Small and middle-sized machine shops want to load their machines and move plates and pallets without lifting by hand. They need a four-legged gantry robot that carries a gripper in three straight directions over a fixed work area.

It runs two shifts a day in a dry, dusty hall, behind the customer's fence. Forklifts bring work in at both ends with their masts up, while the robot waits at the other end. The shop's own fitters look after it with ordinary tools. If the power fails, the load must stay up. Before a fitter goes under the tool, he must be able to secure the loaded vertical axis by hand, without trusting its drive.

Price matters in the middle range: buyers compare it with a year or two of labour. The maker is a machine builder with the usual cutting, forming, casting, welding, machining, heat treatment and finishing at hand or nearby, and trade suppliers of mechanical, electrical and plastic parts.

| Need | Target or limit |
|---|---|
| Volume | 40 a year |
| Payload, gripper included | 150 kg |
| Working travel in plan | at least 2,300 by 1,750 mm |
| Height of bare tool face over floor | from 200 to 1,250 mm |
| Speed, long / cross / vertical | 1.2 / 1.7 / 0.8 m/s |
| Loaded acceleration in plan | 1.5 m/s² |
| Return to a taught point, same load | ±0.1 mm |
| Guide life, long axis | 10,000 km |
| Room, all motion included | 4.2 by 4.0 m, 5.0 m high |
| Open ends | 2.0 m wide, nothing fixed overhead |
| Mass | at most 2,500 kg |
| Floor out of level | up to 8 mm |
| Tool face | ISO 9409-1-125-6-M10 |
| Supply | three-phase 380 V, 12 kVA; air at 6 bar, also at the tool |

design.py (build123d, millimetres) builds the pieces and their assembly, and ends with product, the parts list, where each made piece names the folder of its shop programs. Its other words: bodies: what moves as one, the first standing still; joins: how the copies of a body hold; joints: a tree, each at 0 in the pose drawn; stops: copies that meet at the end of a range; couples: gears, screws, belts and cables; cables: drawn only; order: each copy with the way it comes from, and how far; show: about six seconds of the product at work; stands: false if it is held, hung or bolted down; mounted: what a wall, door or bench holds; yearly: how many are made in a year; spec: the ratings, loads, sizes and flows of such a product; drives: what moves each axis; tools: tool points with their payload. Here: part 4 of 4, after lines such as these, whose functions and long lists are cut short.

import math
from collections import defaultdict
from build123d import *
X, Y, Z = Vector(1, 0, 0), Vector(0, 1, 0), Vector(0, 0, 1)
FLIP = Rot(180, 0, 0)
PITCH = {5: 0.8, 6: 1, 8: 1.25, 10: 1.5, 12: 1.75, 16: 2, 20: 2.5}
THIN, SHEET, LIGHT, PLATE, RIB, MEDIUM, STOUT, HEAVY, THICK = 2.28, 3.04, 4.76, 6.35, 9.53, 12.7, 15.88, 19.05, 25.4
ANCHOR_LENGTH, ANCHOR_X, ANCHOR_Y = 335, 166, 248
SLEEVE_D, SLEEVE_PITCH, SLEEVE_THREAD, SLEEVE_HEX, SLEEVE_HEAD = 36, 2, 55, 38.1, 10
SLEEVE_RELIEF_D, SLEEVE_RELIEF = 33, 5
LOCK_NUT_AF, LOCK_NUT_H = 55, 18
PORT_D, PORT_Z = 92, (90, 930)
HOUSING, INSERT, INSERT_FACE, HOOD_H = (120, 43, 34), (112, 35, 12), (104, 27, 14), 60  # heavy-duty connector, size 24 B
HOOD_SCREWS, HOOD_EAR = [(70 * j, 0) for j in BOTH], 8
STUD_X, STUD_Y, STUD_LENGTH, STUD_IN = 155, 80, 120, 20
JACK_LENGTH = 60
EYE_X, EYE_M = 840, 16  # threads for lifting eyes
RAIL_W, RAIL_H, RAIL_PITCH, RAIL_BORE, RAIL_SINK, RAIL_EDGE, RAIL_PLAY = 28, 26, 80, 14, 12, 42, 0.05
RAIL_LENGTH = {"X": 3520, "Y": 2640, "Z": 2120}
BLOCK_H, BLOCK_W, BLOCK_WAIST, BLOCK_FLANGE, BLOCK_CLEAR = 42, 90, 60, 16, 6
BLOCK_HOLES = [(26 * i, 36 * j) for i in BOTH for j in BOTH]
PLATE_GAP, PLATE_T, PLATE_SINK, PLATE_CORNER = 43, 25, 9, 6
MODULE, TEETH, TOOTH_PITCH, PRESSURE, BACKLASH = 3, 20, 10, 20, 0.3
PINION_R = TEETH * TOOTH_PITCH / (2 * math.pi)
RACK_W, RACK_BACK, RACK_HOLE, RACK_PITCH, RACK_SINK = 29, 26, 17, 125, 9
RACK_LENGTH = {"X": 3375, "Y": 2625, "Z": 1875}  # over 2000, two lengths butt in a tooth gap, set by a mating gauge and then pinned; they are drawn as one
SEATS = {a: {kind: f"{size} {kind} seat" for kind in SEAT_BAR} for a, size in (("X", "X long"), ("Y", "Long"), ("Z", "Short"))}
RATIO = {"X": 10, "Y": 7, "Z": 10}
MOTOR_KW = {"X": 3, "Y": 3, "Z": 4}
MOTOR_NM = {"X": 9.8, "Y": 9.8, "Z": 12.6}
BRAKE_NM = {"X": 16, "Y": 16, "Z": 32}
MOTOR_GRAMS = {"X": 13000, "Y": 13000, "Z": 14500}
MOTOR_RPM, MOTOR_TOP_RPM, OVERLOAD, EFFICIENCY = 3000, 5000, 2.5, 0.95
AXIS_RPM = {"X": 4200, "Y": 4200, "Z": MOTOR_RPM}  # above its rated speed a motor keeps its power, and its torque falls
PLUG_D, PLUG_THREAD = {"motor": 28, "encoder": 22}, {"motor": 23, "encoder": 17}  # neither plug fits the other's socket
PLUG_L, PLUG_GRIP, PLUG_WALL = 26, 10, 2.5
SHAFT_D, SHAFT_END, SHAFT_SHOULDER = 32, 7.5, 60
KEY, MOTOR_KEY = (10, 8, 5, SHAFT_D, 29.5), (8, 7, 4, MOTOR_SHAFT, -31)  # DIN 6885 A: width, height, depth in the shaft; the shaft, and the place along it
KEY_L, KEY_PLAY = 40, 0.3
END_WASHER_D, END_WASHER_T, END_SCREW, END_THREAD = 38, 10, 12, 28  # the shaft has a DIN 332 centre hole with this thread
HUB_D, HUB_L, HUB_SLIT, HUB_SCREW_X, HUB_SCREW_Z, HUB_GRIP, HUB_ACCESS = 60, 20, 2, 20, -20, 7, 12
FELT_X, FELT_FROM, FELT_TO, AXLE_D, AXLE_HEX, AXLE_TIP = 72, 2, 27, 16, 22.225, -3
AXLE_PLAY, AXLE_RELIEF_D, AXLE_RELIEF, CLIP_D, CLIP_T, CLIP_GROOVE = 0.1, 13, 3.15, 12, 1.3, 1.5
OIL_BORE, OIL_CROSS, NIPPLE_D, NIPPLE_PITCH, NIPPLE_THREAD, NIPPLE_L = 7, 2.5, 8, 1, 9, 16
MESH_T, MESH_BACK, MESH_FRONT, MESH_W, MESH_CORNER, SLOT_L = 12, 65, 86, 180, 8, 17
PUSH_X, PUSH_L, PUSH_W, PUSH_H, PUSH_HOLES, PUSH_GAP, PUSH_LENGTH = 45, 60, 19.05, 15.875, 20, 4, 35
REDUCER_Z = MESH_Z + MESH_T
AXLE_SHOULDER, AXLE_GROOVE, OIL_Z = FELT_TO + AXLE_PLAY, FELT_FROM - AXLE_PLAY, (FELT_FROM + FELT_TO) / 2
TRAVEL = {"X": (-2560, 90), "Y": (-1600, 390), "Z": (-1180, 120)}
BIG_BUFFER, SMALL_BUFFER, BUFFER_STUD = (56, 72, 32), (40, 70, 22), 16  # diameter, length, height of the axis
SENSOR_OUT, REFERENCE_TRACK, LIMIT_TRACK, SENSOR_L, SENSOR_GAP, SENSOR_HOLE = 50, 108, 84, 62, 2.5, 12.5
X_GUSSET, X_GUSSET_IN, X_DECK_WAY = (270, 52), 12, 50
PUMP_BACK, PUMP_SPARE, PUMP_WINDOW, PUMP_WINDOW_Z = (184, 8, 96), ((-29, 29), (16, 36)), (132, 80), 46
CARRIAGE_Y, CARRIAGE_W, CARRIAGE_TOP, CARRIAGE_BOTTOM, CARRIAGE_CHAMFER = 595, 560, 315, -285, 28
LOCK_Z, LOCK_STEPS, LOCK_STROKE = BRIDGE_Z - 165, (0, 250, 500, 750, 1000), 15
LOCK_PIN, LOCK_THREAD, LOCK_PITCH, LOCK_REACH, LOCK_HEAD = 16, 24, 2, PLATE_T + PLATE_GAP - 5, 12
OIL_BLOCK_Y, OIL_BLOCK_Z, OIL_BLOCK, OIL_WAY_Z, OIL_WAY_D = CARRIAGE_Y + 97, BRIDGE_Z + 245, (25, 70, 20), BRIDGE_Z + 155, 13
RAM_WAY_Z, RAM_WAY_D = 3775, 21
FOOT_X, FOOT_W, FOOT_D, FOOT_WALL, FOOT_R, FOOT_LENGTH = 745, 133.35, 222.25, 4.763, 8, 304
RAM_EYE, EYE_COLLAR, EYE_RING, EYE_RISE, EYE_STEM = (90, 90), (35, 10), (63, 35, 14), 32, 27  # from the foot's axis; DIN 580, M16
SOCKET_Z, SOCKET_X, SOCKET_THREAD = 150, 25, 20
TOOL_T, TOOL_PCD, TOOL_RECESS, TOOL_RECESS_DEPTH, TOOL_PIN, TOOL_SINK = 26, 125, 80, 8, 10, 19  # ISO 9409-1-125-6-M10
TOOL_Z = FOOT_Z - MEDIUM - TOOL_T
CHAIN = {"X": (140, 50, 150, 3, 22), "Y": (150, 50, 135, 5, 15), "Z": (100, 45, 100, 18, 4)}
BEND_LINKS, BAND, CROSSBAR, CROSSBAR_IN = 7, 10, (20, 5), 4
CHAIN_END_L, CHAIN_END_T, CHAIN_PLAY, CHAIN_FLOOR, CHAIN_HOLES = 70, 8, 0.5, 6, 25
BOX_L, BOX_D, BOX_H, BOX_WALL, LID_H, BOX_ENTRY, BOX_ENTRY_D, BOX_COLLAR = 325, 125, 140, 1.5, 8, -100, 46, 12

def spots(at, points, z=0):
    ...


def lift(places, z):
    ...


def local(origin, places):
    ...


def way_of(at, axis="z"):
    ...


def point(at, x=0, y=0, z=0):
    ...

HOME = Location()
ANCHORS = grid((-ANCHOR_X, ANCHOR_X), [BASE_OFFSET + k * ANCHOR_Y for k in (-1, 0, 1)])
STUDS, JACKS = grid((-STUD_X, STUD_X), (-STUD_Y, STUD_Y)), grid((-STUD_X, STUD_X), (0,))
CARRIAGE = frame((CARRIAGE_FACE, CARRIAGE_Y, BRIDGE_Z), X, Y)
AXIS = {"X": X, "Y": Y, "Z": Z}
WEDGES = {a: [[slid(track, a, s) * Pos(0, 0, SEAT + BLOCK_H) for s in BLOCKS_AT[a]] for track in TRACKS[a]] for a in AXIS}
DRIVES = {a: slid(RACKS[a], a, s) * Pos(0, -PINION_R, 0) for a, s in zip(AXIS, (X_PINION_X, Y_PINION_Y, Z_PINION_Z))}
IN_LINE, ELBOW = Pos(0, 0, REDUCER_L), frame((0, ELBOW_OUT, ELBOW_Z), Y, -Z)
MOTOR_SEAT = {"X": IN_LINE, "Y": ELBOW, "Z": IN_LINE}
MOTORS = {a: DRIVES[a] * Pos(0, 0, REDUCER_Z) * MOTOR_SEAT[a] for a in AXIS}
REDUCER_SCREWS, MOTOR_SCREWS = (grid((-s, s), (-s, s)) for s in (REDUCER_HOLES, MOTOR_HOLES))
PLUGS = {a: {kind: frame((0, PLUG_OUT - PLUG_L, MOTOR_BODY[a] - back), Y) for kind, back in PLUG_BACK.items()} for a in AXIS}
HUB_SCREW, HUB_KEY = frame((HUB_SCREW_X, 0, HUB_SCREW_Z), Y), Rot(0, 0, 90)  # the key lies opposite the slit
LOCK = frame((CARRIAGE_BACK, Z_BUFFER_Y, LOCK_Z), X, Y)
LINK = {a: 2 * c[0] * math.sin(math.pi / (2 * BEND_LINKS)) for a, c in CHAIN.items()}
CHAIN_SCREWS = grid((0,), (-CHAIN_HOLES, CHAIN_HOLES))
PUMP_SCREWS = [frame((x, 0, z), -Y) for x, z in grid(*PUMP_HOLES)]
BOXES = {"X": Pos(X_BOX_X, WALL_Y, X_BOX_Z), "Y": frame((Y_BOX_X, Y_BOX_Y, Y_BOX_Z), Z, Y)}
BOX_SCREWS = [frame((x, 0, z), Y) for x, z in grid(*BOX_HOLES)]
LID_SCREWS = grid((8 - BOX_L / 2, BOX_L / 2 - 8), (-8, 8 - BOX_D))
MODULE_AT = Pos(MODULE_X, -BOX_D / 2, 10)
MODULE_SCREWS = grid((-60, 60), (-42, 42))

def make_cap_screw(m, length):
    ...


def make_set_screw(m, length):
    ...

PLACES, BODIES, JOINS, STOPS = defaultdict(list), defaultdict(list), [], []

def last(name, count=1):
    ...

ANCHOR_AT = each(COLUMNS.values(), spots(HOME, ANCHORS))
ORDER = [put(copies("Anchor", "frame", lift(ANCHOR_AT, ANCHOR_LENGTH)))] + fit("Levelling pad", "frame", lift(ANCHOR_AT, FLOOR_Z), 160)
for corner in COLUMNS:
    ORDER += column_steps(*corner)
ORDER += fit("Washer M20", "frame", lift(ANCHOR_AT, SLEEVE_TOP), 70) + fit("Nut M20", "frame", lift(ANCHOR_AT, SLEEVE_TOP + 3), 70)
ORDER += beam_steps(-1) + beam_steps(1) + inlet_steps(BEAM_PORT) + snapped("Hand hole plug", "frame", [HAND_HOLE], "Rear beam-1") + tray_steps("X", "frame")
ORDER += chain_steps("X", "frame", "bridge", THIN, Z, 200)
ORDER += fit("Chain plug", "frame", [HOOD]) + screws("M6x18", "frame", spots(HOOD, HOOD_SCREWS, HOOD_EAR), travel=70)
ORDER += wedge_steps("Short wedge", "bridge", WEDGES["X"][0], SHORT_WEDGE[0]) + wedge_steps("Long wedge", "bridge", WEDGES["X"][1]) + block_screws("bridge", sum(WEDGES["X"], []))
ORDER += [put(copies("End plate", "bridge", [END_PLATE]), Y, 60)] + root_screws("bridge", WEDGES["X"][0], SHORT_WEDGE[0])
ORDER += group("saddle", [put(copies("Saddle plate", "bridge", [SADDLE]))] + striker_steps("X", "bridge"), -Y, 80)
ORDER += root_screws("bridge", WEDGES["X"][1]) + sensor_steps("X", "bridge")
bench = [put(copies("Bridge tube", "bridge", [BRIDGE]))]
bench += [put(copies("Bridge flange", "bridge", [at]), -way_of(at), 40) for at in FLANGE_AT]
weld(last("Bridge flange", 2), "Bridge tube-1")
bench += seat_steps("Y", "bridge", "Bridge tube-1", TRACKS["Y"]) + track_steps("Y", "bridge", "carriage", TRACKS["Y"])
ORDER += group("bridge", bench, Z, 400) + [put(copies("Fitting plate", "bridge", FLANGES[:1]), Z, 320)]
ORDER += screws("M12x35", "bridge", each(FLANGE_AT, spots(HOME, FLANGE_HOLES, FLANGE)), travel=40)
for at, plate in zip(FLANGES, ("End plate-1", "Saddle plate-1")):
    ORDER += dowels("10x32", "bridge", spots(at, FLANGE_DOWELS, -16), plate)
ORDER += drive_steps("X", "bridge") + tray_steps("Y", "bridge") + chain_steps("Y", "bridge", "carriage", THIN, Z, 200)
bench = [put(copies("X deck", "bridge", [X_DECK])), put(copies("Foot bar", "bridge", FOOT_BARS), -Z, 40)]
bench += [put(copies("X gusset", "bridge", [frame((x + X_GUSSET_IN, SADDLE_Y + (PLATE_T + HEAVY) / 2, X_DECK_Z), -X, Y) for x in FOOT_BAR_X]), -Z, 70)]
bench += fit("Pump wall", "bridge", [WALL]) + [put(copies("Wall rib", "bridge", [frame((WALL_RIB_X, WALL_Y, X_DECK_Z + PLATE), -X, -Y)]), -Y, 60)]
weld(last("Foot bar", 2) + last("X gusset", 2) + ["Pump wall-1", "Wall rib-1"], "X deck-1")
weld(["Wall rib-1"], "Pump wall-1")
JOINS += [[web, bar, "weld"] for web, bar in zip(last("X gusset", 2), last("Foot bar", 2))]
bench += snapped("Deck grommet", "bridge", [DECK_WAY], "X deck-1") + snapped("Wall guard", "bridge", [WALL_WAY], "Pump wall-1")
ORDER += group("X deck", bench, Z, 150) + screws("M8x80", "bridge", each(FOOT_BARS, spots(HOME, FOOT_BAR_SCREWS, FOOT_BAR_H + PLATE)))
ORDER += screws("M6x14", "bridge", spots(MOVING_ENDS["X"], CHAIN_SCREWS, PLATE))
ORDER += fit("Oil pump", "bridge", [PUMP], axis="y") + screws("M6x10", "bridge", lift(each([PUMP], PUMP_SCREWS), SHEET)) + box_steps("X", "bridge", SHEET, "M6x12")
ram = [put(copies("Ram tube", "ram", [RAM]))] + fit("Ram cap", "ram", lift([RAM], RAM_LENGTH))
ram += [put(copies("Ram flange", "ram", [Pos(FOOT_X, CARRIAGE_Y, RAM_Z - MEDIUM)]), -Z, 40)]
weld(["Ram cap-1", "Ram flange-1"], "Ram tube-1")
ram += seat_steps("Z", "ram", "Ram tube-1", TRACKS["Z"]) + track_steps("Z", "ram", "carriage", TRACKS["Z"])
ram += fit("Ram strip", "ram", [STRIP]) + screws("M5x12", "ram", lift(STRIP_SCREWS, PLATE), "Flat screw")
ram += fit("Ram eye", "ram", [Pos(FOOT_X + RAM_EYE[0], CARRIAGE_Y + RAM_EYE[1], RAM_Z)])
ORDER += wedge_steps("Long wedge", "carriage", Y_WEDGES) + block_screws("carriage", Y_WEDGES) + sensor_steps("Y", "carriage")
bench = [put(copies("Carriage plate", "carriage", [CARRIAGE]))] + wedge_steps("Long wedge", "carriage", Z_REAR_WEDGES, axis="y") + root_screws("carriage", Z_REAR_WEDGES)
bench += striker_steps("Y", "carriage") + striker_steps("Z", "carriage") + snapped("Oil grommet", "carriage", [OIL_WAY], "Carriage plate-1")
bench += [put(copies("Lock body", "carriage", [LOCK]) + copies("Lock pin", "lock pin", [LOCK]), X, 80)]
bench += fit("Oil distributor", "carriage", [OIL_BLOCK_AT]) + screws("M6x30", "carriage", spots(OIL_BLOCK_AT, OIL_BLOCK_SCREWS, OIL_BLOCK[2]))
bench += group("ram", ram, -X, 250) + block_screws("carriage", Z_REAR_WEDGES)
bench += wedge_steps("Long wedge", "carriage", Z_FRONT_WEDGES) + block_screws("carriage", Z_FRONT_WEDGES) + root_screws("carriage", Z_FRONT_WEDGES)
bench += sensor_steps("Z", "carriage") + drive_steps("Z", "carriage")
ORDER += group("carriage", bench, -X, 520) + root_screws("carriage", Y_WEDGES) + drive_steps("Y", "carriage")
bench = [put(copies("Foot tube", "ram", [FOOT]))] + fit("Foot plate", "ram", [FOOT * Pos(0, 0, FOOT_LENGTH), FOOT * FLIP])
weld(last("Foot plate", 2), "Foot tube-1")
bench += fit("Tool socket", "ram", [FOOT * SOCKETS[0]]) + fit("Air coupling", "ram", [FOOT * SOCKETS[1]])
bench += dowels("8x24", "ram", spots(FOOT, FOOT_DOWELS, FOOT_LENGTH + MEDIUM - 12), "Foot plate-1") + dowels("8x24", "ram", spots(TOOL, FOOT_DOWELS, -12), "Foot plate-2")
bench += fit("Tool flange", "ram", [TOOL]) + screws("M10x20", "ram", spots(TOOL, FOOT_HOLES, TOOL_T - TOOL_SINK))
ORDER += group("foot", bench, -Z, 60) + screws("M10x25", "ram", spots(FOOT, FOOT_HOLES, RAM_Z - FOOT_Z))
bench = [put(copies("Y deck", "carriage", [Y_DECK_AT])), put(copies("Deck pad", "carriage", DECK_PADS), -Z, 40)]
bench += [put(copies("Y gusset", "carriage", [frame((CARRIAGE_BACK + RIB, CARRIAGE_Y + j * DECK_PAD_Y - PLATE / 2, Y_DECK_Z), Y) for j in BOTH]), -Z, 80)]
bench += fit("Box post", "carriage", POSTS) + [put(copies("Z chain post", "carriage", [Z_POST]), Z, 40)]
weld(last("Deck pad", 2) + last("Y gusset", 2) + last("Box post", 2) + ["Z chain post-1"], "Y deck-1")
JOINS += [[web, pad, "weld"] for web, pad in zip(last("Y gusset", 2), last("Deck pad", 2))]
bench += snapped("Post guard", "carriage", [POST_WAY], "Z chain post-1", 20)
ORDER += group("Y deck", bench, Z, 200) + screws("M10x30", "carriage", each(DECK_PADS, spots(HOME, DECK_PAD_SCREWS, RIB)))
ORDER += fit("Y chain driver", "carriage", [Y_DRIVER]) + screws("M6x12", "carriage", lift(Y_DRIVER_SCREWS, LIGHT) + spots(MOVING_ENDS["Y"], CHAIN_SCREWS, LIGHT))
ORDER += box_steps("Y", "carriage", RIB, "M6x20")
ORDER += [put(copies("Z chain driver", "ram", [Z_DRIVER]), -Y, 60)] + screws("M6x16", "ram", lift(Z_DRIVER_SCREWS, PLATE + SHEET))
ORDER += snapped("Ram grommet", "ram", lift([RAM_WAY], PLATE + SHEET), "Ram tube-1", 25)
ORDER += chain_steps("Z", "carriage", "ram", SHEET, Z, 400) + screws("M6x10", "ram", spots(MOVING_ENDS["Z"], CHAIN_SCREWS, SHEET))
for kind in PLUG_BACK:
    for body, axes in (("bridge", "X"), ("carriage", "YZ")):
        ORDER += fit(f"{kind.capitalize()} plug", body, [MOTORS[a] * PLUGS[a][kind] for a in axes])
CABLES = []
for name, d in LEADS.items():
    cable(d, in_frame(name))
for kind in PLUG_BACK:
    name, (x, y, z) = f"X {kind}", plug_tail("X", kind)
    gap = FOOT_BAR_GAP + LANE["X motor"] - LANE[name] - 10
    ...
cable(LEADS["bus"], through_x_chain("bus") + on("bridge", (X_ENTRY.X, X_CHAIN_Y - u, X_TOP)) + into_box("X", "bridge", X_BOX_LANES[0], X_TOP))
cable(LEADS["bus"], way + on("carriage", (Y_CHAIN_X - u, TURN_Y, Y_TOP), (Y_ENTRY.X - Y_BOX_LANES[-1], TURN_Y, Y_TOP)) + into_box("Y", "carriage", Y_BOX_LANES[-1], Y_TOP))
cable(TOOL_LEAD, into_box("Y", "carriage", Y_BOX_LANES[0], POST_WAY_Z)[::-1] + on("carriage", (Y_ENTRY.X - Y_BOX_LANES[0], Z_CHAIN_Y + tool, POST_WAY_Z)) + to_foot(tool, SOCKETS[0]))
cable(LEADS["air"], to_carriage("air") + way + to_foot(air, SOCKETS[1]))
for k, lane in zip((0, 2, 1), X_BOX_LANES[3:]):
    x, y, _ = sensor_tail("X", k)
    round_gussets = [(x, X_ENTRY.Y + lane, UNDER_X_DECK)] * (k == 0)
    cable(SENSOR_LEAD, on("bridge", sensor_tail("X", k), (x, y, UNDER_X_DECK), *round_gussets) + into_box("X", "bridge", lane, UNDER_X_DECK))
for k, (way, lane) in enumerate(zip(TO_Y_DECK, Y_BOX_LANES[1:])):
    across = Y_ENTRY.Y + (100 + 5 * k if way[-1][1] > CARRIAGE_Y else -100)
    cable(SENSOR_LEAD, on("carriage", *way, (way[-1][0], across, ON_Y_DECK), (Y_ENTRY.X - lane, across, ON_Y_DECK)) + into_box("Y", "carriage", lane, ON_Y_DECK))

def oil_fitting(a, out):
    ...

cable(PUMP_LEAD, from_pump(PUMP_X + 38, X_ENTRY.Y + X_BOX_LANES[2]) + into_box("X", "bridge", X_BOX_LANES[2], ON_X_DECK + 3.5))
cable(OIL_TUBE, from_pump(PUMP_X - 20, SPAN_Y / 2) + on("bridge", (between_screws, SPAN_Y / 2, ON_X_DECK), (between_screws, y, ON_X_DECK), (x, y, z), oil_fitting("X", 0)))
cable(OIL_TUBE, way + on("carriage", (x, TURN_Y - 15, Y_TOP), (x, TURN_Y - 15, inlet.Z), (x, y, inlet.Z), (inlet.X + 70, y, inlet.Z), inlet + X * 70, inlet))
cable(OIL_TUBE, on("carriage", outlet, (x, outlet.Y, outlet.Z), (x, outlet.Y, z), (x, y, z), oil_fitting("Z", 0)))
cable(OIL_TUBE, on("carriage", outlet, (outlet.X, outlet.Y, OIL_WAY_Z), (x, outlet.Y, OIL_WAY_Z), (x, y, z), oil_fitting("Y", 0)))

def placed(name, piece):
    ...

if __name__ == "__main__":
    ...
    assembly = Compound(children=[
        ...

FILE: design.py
        *placed("Screw M6x30", make_cap_screw(6, 30)),  # Screw M6x30
        *placed("Screw M8x16", make_cap_screw(8, 16)),  # Screw M8x16
        *placed("Screw M8x25", make_cap_screw(8, 25)),  # Screw M8x25
        *placed("Screw M8x30", make_cap_screw(8, 30)),  # Screw M8x30
        *placed("Screw M8x35", make_cap_screw(8, 35)),  # Screw M8x35
        *placed("Screw M8x45", make_cap_screw(8, 45)),  # Screw M8x45
        *placed("Screw M8x80", make_cap_screw(8, 80)),  # Screw M8x80
        *placed("Screw M10x20", make_cap_screw(10, 20)),  # Screw M10x20
        *placed("Screw M10x25", make_cap_screw(10, 25)),  # Screw M10x25
        *placed("Screw M10x30", make_cap_screw(10, 30)),  # Screw M10x30
        *placed("Screw M10x35", make_cap_screw(10, 35)),  # Screw M10x35
        *placed("Screw M12x35", make_cap_screw(12, 35)),  # Screw M12x35
        *placed("Set screw M10x25", make_set_screw(10, 25)),  # Set screw M10x25
    ])


# ================================================================ The product

WHITE, BLUE, BLACK, GREY, DARK_GREY, BRIGHT = "#dedfd6 paint", "#1f6ac0 paint", "#2b282e paint", "#b4b4b4 paint", "#808080 paint", "zinc steel"
FINISH = {
    WHITE: ["Base plate", "Column", "Ported column", "Feed column", "Stiffener", "Stiffener cap", "Head plate", "Head gusset", "Seat plate", "Front beam", "Rear beam", "Beam cap", "Level pad", "Zero plate", *SEATS["X"].values()],
    BLUE: ["Bridge tube", "Ram tube", "Ram cap", "Ram flange", *SEATS["Y"].values(), *SEATS["Z"].values()],
    BLACK: ["Bridge flange", "End plate", "Saddle plate", "Carriage plate", "Foot tube", "Foot plate", "Ram strip"],
    GREY: ["X feed tray", "X tray", "X tray arm", "X arm web", "X deck", "Foot bar", "X gusset", "Pump wall", "Wall rib", "Y deck", "Deck pad", "Y gusset", "Box post", "Z chain post", "Z chain driver"],
    DARK_GREY: ["Y feed tray", "Y tray", "Y tray arm", "Y arm web", "Y chain driver"],
    BRIGHT: ["Levelling pad", "Levelling sleeve", "Side block", "Short wedge", "Long wedge", "X buffer block", "Y buffer block", "Z buffer block", "Striker", "Striker post", "Flag", "Left sensor bracket", "Right sensor bracket", "Tool flange", "Felt axle"],
    "blackened steel": ["Shim", "Fitting plate", "Mesh plate", "Push block", "Pinion spacer", "End washer"],
}
FREE_CUTTING = ["Levelling sleeve", "Felt axle", "Pinion spacer", "End washer"]
PIECES = {name: {"folder": name.lower().replace(" ", "_"), "material": "free-cutting steel 11SMnPb30" if name in FREE_CUTTING else "mild steel S235", "finish": finish} for finish, names in FINISH.items() for name in names}


def threads(places, d, depth, male=False, pitch=None):
    return [{"male": male, "d": d, "pitch": pitch or PITCH[d], "from": list(at.position), "to": list(point(at, z=-depth))} for at in places]


def bought(name, material, finish, grams, tapped_holes=None):
    return {"bought": name, "material": material, "finish": finish, "grams": round(grams), **({"threads": tapped_holes} if tapped_holes else {})}


PIECES["Base plate"]["threads"] = threads(spots(HOME, ANCHORS, HEAVY), SLEEVE_D, HEAVY, pitch=SLEEVE_PITCH)
PIECES["Levelling sleeve"]["threads"] = threads([FLIP], SLEEVE_D, SLEEVE_THREAD - SLEEVE_RELIEF, True, SLEEVE_PITCH)
PIECES["Mesh plate"]["threads"] = threads([Pos(FELT_X, 0, MESH_T)], AXLE_D, MESH_T)
PIECES["Felt axle"]["threads"] = threads([Pos(0, 0, REDUCER_Z)], AXLE_D, MESH_T - AXLE_RELIEF, True) + threads([Pos(0, 0, REDUCER_Z)], NIPPLE_D, NIPPLE_THREAD, pitch=NIPPLE_PITCH)
PIECES["Carriage plate"]["threads"] = threads(local(CARRIAGE, [LOCK]), LOCK_THREAD, PLATE_T, pitch=LOCK_PITCH)
PIECES["Seat plate"]["threads"] = threads(spots(HOME, STUDS, THICK), 16, THICK)

STANDARD = {"Screw": "ISO4762", "Flat screw": "ISO10642", "Button screw": "ISO7380", "Set screw": "ISO4026", "Nut": "ISO4032", "Lock nut": "ISO7040", "Washer": "ISO7089", "Dowel": "ISO2338"}
PIECES |= {name: {"bought": f"{STANDARD[kind]} {size}"} for name in PLACES for kind, _, size in [name.rpartition(" ")] if kind in STANDARD}
GUIDE, RACK_SET, STEEL = "profile rail linear guide, size 30, preloaded flange blocks", "helical rack and pinion set, module 3, ground, with felt oiling pinion", "alloy steel 42CrMo4"
LONG_GUIDE = "profile rail linear guide, size 30, lightly preloaded long flange blocks, C 61 kN, C0 91 kN"
PLUNGER = f"indexing plunger M{LOCK_THREAD} x {LOCK_PITCH}, long body, pin {LOCK_PIN}, stroke {LOCK_STROKE}, locks in and out"
PIECES |= {
    "Anchor": {"bought": f"ROD M20x{ANCHOR_LENGTH}"},
    "Stud": {"bought": f"ROD M16x{STUD_LENGTH}"},
    "Jack screw": {"bought": f"ISO4017 M16x{JACK_LENGTH}"},
    "Push screw": {"bought": f"ISO4017 M8x{PUSH_LENGTH}"},
    "Sensor nut": {"bought": "ISO4035 M12x1"},
    "E-clip": {"bought": f"DIN6799 {CLIP_D}"},
    "Sleeve nut": bought("thin hexagon nut M36 x 2", "steel C45", BRIGHT, 220, threads([FLIP], SLEEVE_D, LOCK_NUT_H, pitch=SLEEVE_PITCH)),
    "Guide block": bought(GUIDE, "bearing steel 100Cr6", "steel", 1090, threads(spots(HOME, BLOCK_HOLES, BLOCK_H), 10, BLOCK_FLANGE)),
    "Long guide block": bought(LONG_GUIDE, "bearing steel 100Cr6", "steel", 1600, threads(spots(HOME, BLOCK_HOLES, BLOCK_H), 10, BLOCK_FLANGE)),
    "Pinion": bought(RACK_SET, "case-hardening steel 16MnCr5", "steel", 680),
    "Felt pinion": bought(RACK_SET, "felt", "#8a8274 felt", 25),
    "Motor plug": bought("keyed power plug M23 x 1, 8 poles, 630 V 30 A", "brass C360", "chrome", 70, threads([FLIP], PLUG_THREAD["motor"], PLUG_GRIP, pitch=1)),
    "Encoder plug": bought("keyed signal plug M17 x 1, 12 poles, screened, 60 V 3 A", "brass C360", "chrome", 40, threads([FLIP], PLUG_THREAD["encoder"], PLUG_GRIP, pitch=1)),
    "Key": bought(f"parallel key DIN 6885 A {KEY[0]} x {KEY[1]} x {KEY_L}", "steel C45", "steel", 24),
    "Motor key": bought(f"parallel key DIN 6885 A {MOTOR_KEY[0]} x {MOTOR_KEY[1]} x {KEY_L}", "steel C45", "steel", 17),
    "Lock body": bought(PLUNGER, STEEL, "blackened steel", 200, threads([HOME], LOCK_THREAD, LOCK_REACH, True, LOCK_PITCH)),
    "Lock pin": bought(PLUNGER, STEEL, "blackened steel", 120),
    "Ram eye": bought("lifting eye bolt DIN 580 M16, 700 kg", "mild steel S235", BRIGHT, 280, threads([HOME], EYE_M, EYE_STEM, True)),
    "Big buffer": bought("cellular polyurethane buffer 56 x 72, stud M10", "TPU", "#c8201e rubber", 130, threads([HOME], 10, BUFFER_STUD, True)),
    "Small buffer": bought("cellular polyurethane buffer 40 x 70, stud M10", "TPU", "#c8201e rubber", 75, threads([HOME], 10, BUFFER_STUD, True)),
    "Sensor": bought("inductive proximity sensor M12 x 1, flush, 4 mm, PNP, normally closed, 24 V 10 mA", "brass C360", "chrome", 35, threads([FLIP], 12, SENSOR_L, True, 1)),
    "Junction box": bought("terminal box 325 x 125 x 148, IP65", "steel DC01", BLACK, 2100, threads(BOX_SCREWS, 6, 12) + threads(spots(HOME, LID_SCREWS, BOX_H), 5, 12) + threads(spots(MODULE_AT, MODULE_SCREWS), 5, 9)),
    "Box lid": bought("terminal box 325 x 125 x 148, IP65", "aluminium A380", GREY, 600),
    "IO module": bought("fieldbus module with terminals, 16 inputs, 8 outputs 2 A, 24 V 3 W", "PC V0", "light grey plastic", 650),
    "Oil pump": bought("electric lubrication pump 24 V 25 W, 1 litre, with level switch and two metered outlets", "aluminium A380", GREY, 3200, threads(PUMP_SCREWS, 6, PUMP_BACK[1])),
    "Oil distributor": bought("metering oil distributor, two outlets", "aluminium 6061-T6", "aluminium", 90),
    "Oil fitting": bought("push-in fitting M8 x 1 for 4 mm tube", "brass C360", "brass", 9, threads([HOME], NIPPLE_D, 6, True, NIPPLE_PITCH)),
    "Port plug": bought(f"blind grommet {PORT_D}", "rubber NBR", "black rubber", 45),
    "Hand hole plug": bought(f"blind grommet {PORT_D}, for a wall of 10", "rubber NBR", "black rubber", 50),
    "Beam grommet": bought(f"open grommet {PORT_D}", "rubber NBR", "black rubber", 25),
    "Ram grommet": bought(f"open grommet {RAM_WAY_D}", "rubber NBR", "black rubber", 4),
    "Deck grommet": bought(f"open grommet {X_DECK_WAY}", "rubber NBR", "black rubber", 8),
    "Oil grommet": bought(f"sleeve grommet {OIL_WAY_D}", "rubber NBR", "black rubber", 3),
    **{f"{a} entry seal": bought(f"membrane cable entry {BOX_ENTRY_D}, IP54", "rubber NBR", "black rubber", 12) for a in BOXES},
    **{f"{place} guard": bought("edge protection strip, cut to length", "rubber NBR", "black rubber", 12) for place in ("Wall", "Post")},
    "Earth lug": bought("tubular cable lug 10 mm2, M6", "copper C110", "chrome", 5),
    "Inlet socket": bought("modular heavy-duty connector 24 B on a cover plate, 690 V 40 A", "aluminium A380", GREY, 800, threads(spots(HOME, HOOD_SCREWS, HOUSING[2]), 6, 14)),
    "Chain plug": bought("modular heavy-duty plug 24 B in a split hood with cable glands, 690 V 40 A", "aluminium A380", GREY, 550),
    "Tool socket": bought("keyed panel socket M23, 12 poles, 24 V 4 A", "brass C360", "chrome", 60, threads([HOME], SOCKET_THREAD, 10, True, 1.5)),
    "Air coupling": bought("bulkhead quick coupling for 8 mm hose, 10 bar", "brass C360", "brass", 70, threads([HOME], SOCKET_THREAD, 10, True, 1.5)),
}
JOINTS, COUPLES, DRIVE_LIST = [], [], []
for k, (a, fixed, moving) in enumerate((("X", "frame", "bridge"), ("Y", "bridge", "carriage"), ("Z", "carriage", "ram"))):
    low, holder = a.lower(), fixed if a == "Z" else moving
    motor = f"AC servo motor {MOTOR_KW[a]} kW 400 V, {MOTOR_NM[a]} Nm, {MOTOR_RPM} rpm, at most {MOTOR_TOP_RPM}, keyed shaft, thermal protector, multi-turn absolute safety encoder, 24 V brake {BRAKE_NM[a]} Nm"
    reducer = f"{'right-angle ' if MOTOR_SEAT[a] is ELBOW else ''}planetary reducer size 115, {RATIO[a]}:1, 3 arcmin"
    radius, height, width, *runs = CHAIN[a]
    chain = f"energy chain {width} x {height}, radius {radius}, with end brackets, brass inserts and strain-relief combs"
    PIECES |= {
        f"{a} rail": bought(LONG_GUIDE if a == "X" else GUIDE, "bearing steel 100Cr6", "steel", 4.5 * RAIL_LENGTH[a]),
        f"{a} rack": bought(RACK_SET, "steel C45", "steel", 5.6 * RACK_LENGTH[a]),
        f"{a} motor": bought(motor, "aluminium A380", "black paint", 0.75 * MOTOR_GRAMS[a], [thread for kind, at in PLUGS[a].items() for thread in threads(lift([at], PLUG_GRIP), PLUG_THREAD[kind], PLUG_GRIP, True, 1)]),
        f"{a} rotor": bought(motor, STEEL, "steel", 0.25 * MOTOR_GRAMS[a]),
        f"{a} reducer": bought(reducer, STEEL, "#55545a paint", 9500 if MOTOR_SEAT[a] is ELBOW else 5300, threads(spots(FLIP, REDUCER_SCREWS) + spots(MOTOR_SEAT[a], MOTOR_SCREWS), 8, 18)),
        f"{a} reducer output": bought(reducer, STEEL, "steel", 2100, threads([Pos(0, 0, SHAFT_END - REDUCER_Z) * FLIP], END_SCREW, END_THREAD)),
        f"{a} reducer input": bought(reducer, STEEL, "steel", 700, threads(lift([HUB_SCREW], -HUB_SLIT / 2), 6, 16)),
        f"{a} chain": bought(chain, "PA6-GF30", "#26242a plastic", 0.013 * width * LINK[a] * (sum(runs) + BEND_LINKS)),
        f"{a} chain end": bought(chain, "PA6-GF30", "#26242a plastic", 120, threads(spots(HOME, CHAIN_SCREWS), 6, CHAIN_END_T)),
    }
    JOINTS.append({"name": low, "type": "slide", "on": fixed, "moves": moving, "at": list(point(WEDGES[a][1][0], z=RAIL_H / 2 - BLOCK_H)), "axis": list(AXIS[a]), "range": list(TRAVEL[a])})
    for part, at in (("pinion", DRIVES[a] * Pos(0, 0, REDUCER_Z)), ("felt", DRIVES[a] * Pos(FELT_X, 0, RACK_W / 2)), ("rotor", MOTORS[a])):
        JOINTS.append({"name": f"{low} {part}", "type": "hinge", "on": holder, "moves": f"{low} {part}", "at": list(at.position), "axis": list(way_of(at))})
    number = "XZY".index(a) + 1  # the drives go in in this order
    turn = 360 / (TEETH * TOOTH_PITCH) * (-1 if a == "Y" else 1)
    COUPLES += [
        {"follows": f"{low} pinion", "drive": low, "ratio": turn, "between": [f"Pinion-{number}", f"{a} rack-1"], "unit": True},
        {"follows": f"{low} felt", "drive": low, "ratio": turn, "between": [f"Felt pinion-{number}", f"{a} rack-1"], "unit": True},
        {"follows": f"{low} rotor", "drive": f"{low} pinion", "ratio": RATIO[a], "between": [f"{a} reducer input-1", f"{a} reducer output-1"], "unit": True},
    ]
    force = MOTOR_NM[a] * MOTOR_RPM / AXIS_RPM[a] * RATIO[a] * EFFICIENCY * 1000 / PINION_R
    DRIVE_LIST.append({"joint": low, "by": [f"{a} motor-1", f"{a} rotor-1"], "rated": round(force), "peak": round(OVERLOAD * force), "speed": round(AXIS_RPM[a] / RATIO[a] * TEETH * TOOTH_PITCH / 60), "brake": True})
    for end, at in enumerate(TRAVEL[a][::-1] if a == "Z" else TRAVEL[a]):
        striker = "Striker post-1" if a == "Z" and end else f"Striker-{2 * k + end + 1}"
        STOPS.append({"joint": low, "at": at, "between": [striker, f"Big buffer-{end + 1}" if a == "X" else f"Small buffer-{2 * k + end - 1}"]})
JOINTS.append({"name": "ram lock", "type": "slide", "on": "carriage", "moves": "lock pin", "at": list(point(LOCK, z=-LOCK_REACH / 2)), "axis": list(-X), "range": [0, LOCK_STROKE], "holds_by": ["Lock body-1", "Lock pin-1"]})
STOPS += [{"joint": "ram lock", "at": at, "between": ["Lock pin-1", "Lock body-1"]} for at in (0, LOCK_STROKE)]

product = {
    "name": "Four-column Cartesian gantry robot",
    "yearly": 40,
    "pieces": PIECES,
    "bodies": dict(BODIES),
    # Screws on bridge, carriage and ram, the pinions' end screws and the felt axles go in with threadlocker, which isn't listed as a join
    # Dowels are m6 in H7 holes, with retaining compound in one of their two pieces; they are listed as pressed into that one
    "joins": JOINS,
    # The Z range is that of the bare flange, which stays 60 over the concrete with its buffer squeezed
    "joints": JOINTS,
    "couples": COUPLES,
    "stops": STOPS,
    "drives": DRIVE_LIST,
    "tools": [{"on": "Tool flange-1", "at": [FOOT_X, CARRIAGE_Y, TOOL_Z], "payload_kg": 150}],
    # The cabinet stands apart, on 3 x 380 V, 12 kVA; its cables end at the inlet socket. Fixed leads go on to the beam's socket,
    # and the chains' cables, which wear, plug in there. are:
    #   560 V DC link, 22 A: X drive (7 A, 18 A peak), Y drive (7 A, 18 A peak) and Z drive (9 A, 23 A peak), each by its
    #     motor cable, 4 x 1.5 mm2 with a brake pair and screen; the earth core bonds motor and axis.
    #   5 V, 0.2 A from each drive: its absolute encoder, by the encoder cable, 3 screened pairs.
    #   24 V, 1 A from each drive's safe brake output: its motor's brake, by the brake pair.
    #   24 V supply with a 10 A breaker: by the bus cable (2 x 1.5 mm2, earth and Ethernet pairs) to the X box and on to the Y box.
    #     X box: three X sensors and the oil level on inputs, the pump (1.1 A) on a 2 A output.
    #     Y box: three Y and three Z sensors on inputs; the tool cable, 12 x 0.34 mm2, for the gripper's valves and switches.
    #   Stop buttons and gate switch, at the cabinet and fence: a two-channel safety controller ramps the drives down, closes
    #     the three brakes, cuts their torque (STO) and drops the mains contactor. Each drive has its breaker and reads its motor's
    #     thermal protector by the encoder cable. No motor has a fan. Racks and pinions run open, so the robot needs that fence.
    #   Earth: 10 mm2 from the cabinet to the lug on each portal; the bus cable's core bonds boxes and decks, the tool cable's the ram.
    #   Air, 6 bar: by the hose to the coupling in the foot.
    "cables": CABLES,
    "order": ORDER,
    # The anchors are bonded 190 deep in the concrete, and their nuts clamp sleeves and pads down on it; the concrete isn't drawn, and z = 0 lies at their tips
    "stands": False,
    "mounted": last("Anchor", len(ANCHOR_AT)) + last("Levelling pad", len(ANCHOR_AT)),
    "show": [
        {"move": {"x": -100, "y": -850, "z": -300}, "seconds": 1.3},
        {"move": {"z": -720}, "seconds": 0.7},
        {"move": {"z": -300}, "seconds": 0.7},
        {"move": {"x": -1200, "y": 150}, "seconds": 1.4},
        {"move": {"z": -720}, "seconds": 0.7},
        {"move": {"z": -300}, "seconds": 0.7},
        {"move": {"x": 0, "y": 0, "z": 0}, "seconds": 1.4},
    ],
    "spec": {
        "grams": 1950000,
        "volts": 380,
        "watts": 12000,
        "mates": [["Tool flange-1", f"PCD {TOOL_PCD}"]],
        "flows": [{"of": "oil", "bar": 2, "in": list(oil_fitting(a, -2)), "out": list(point(DRIVES[a], FELT_X, AXLE_D / 2 - 1, OIL_Z)), "bore": 2} for a in AXIS],
    },
}
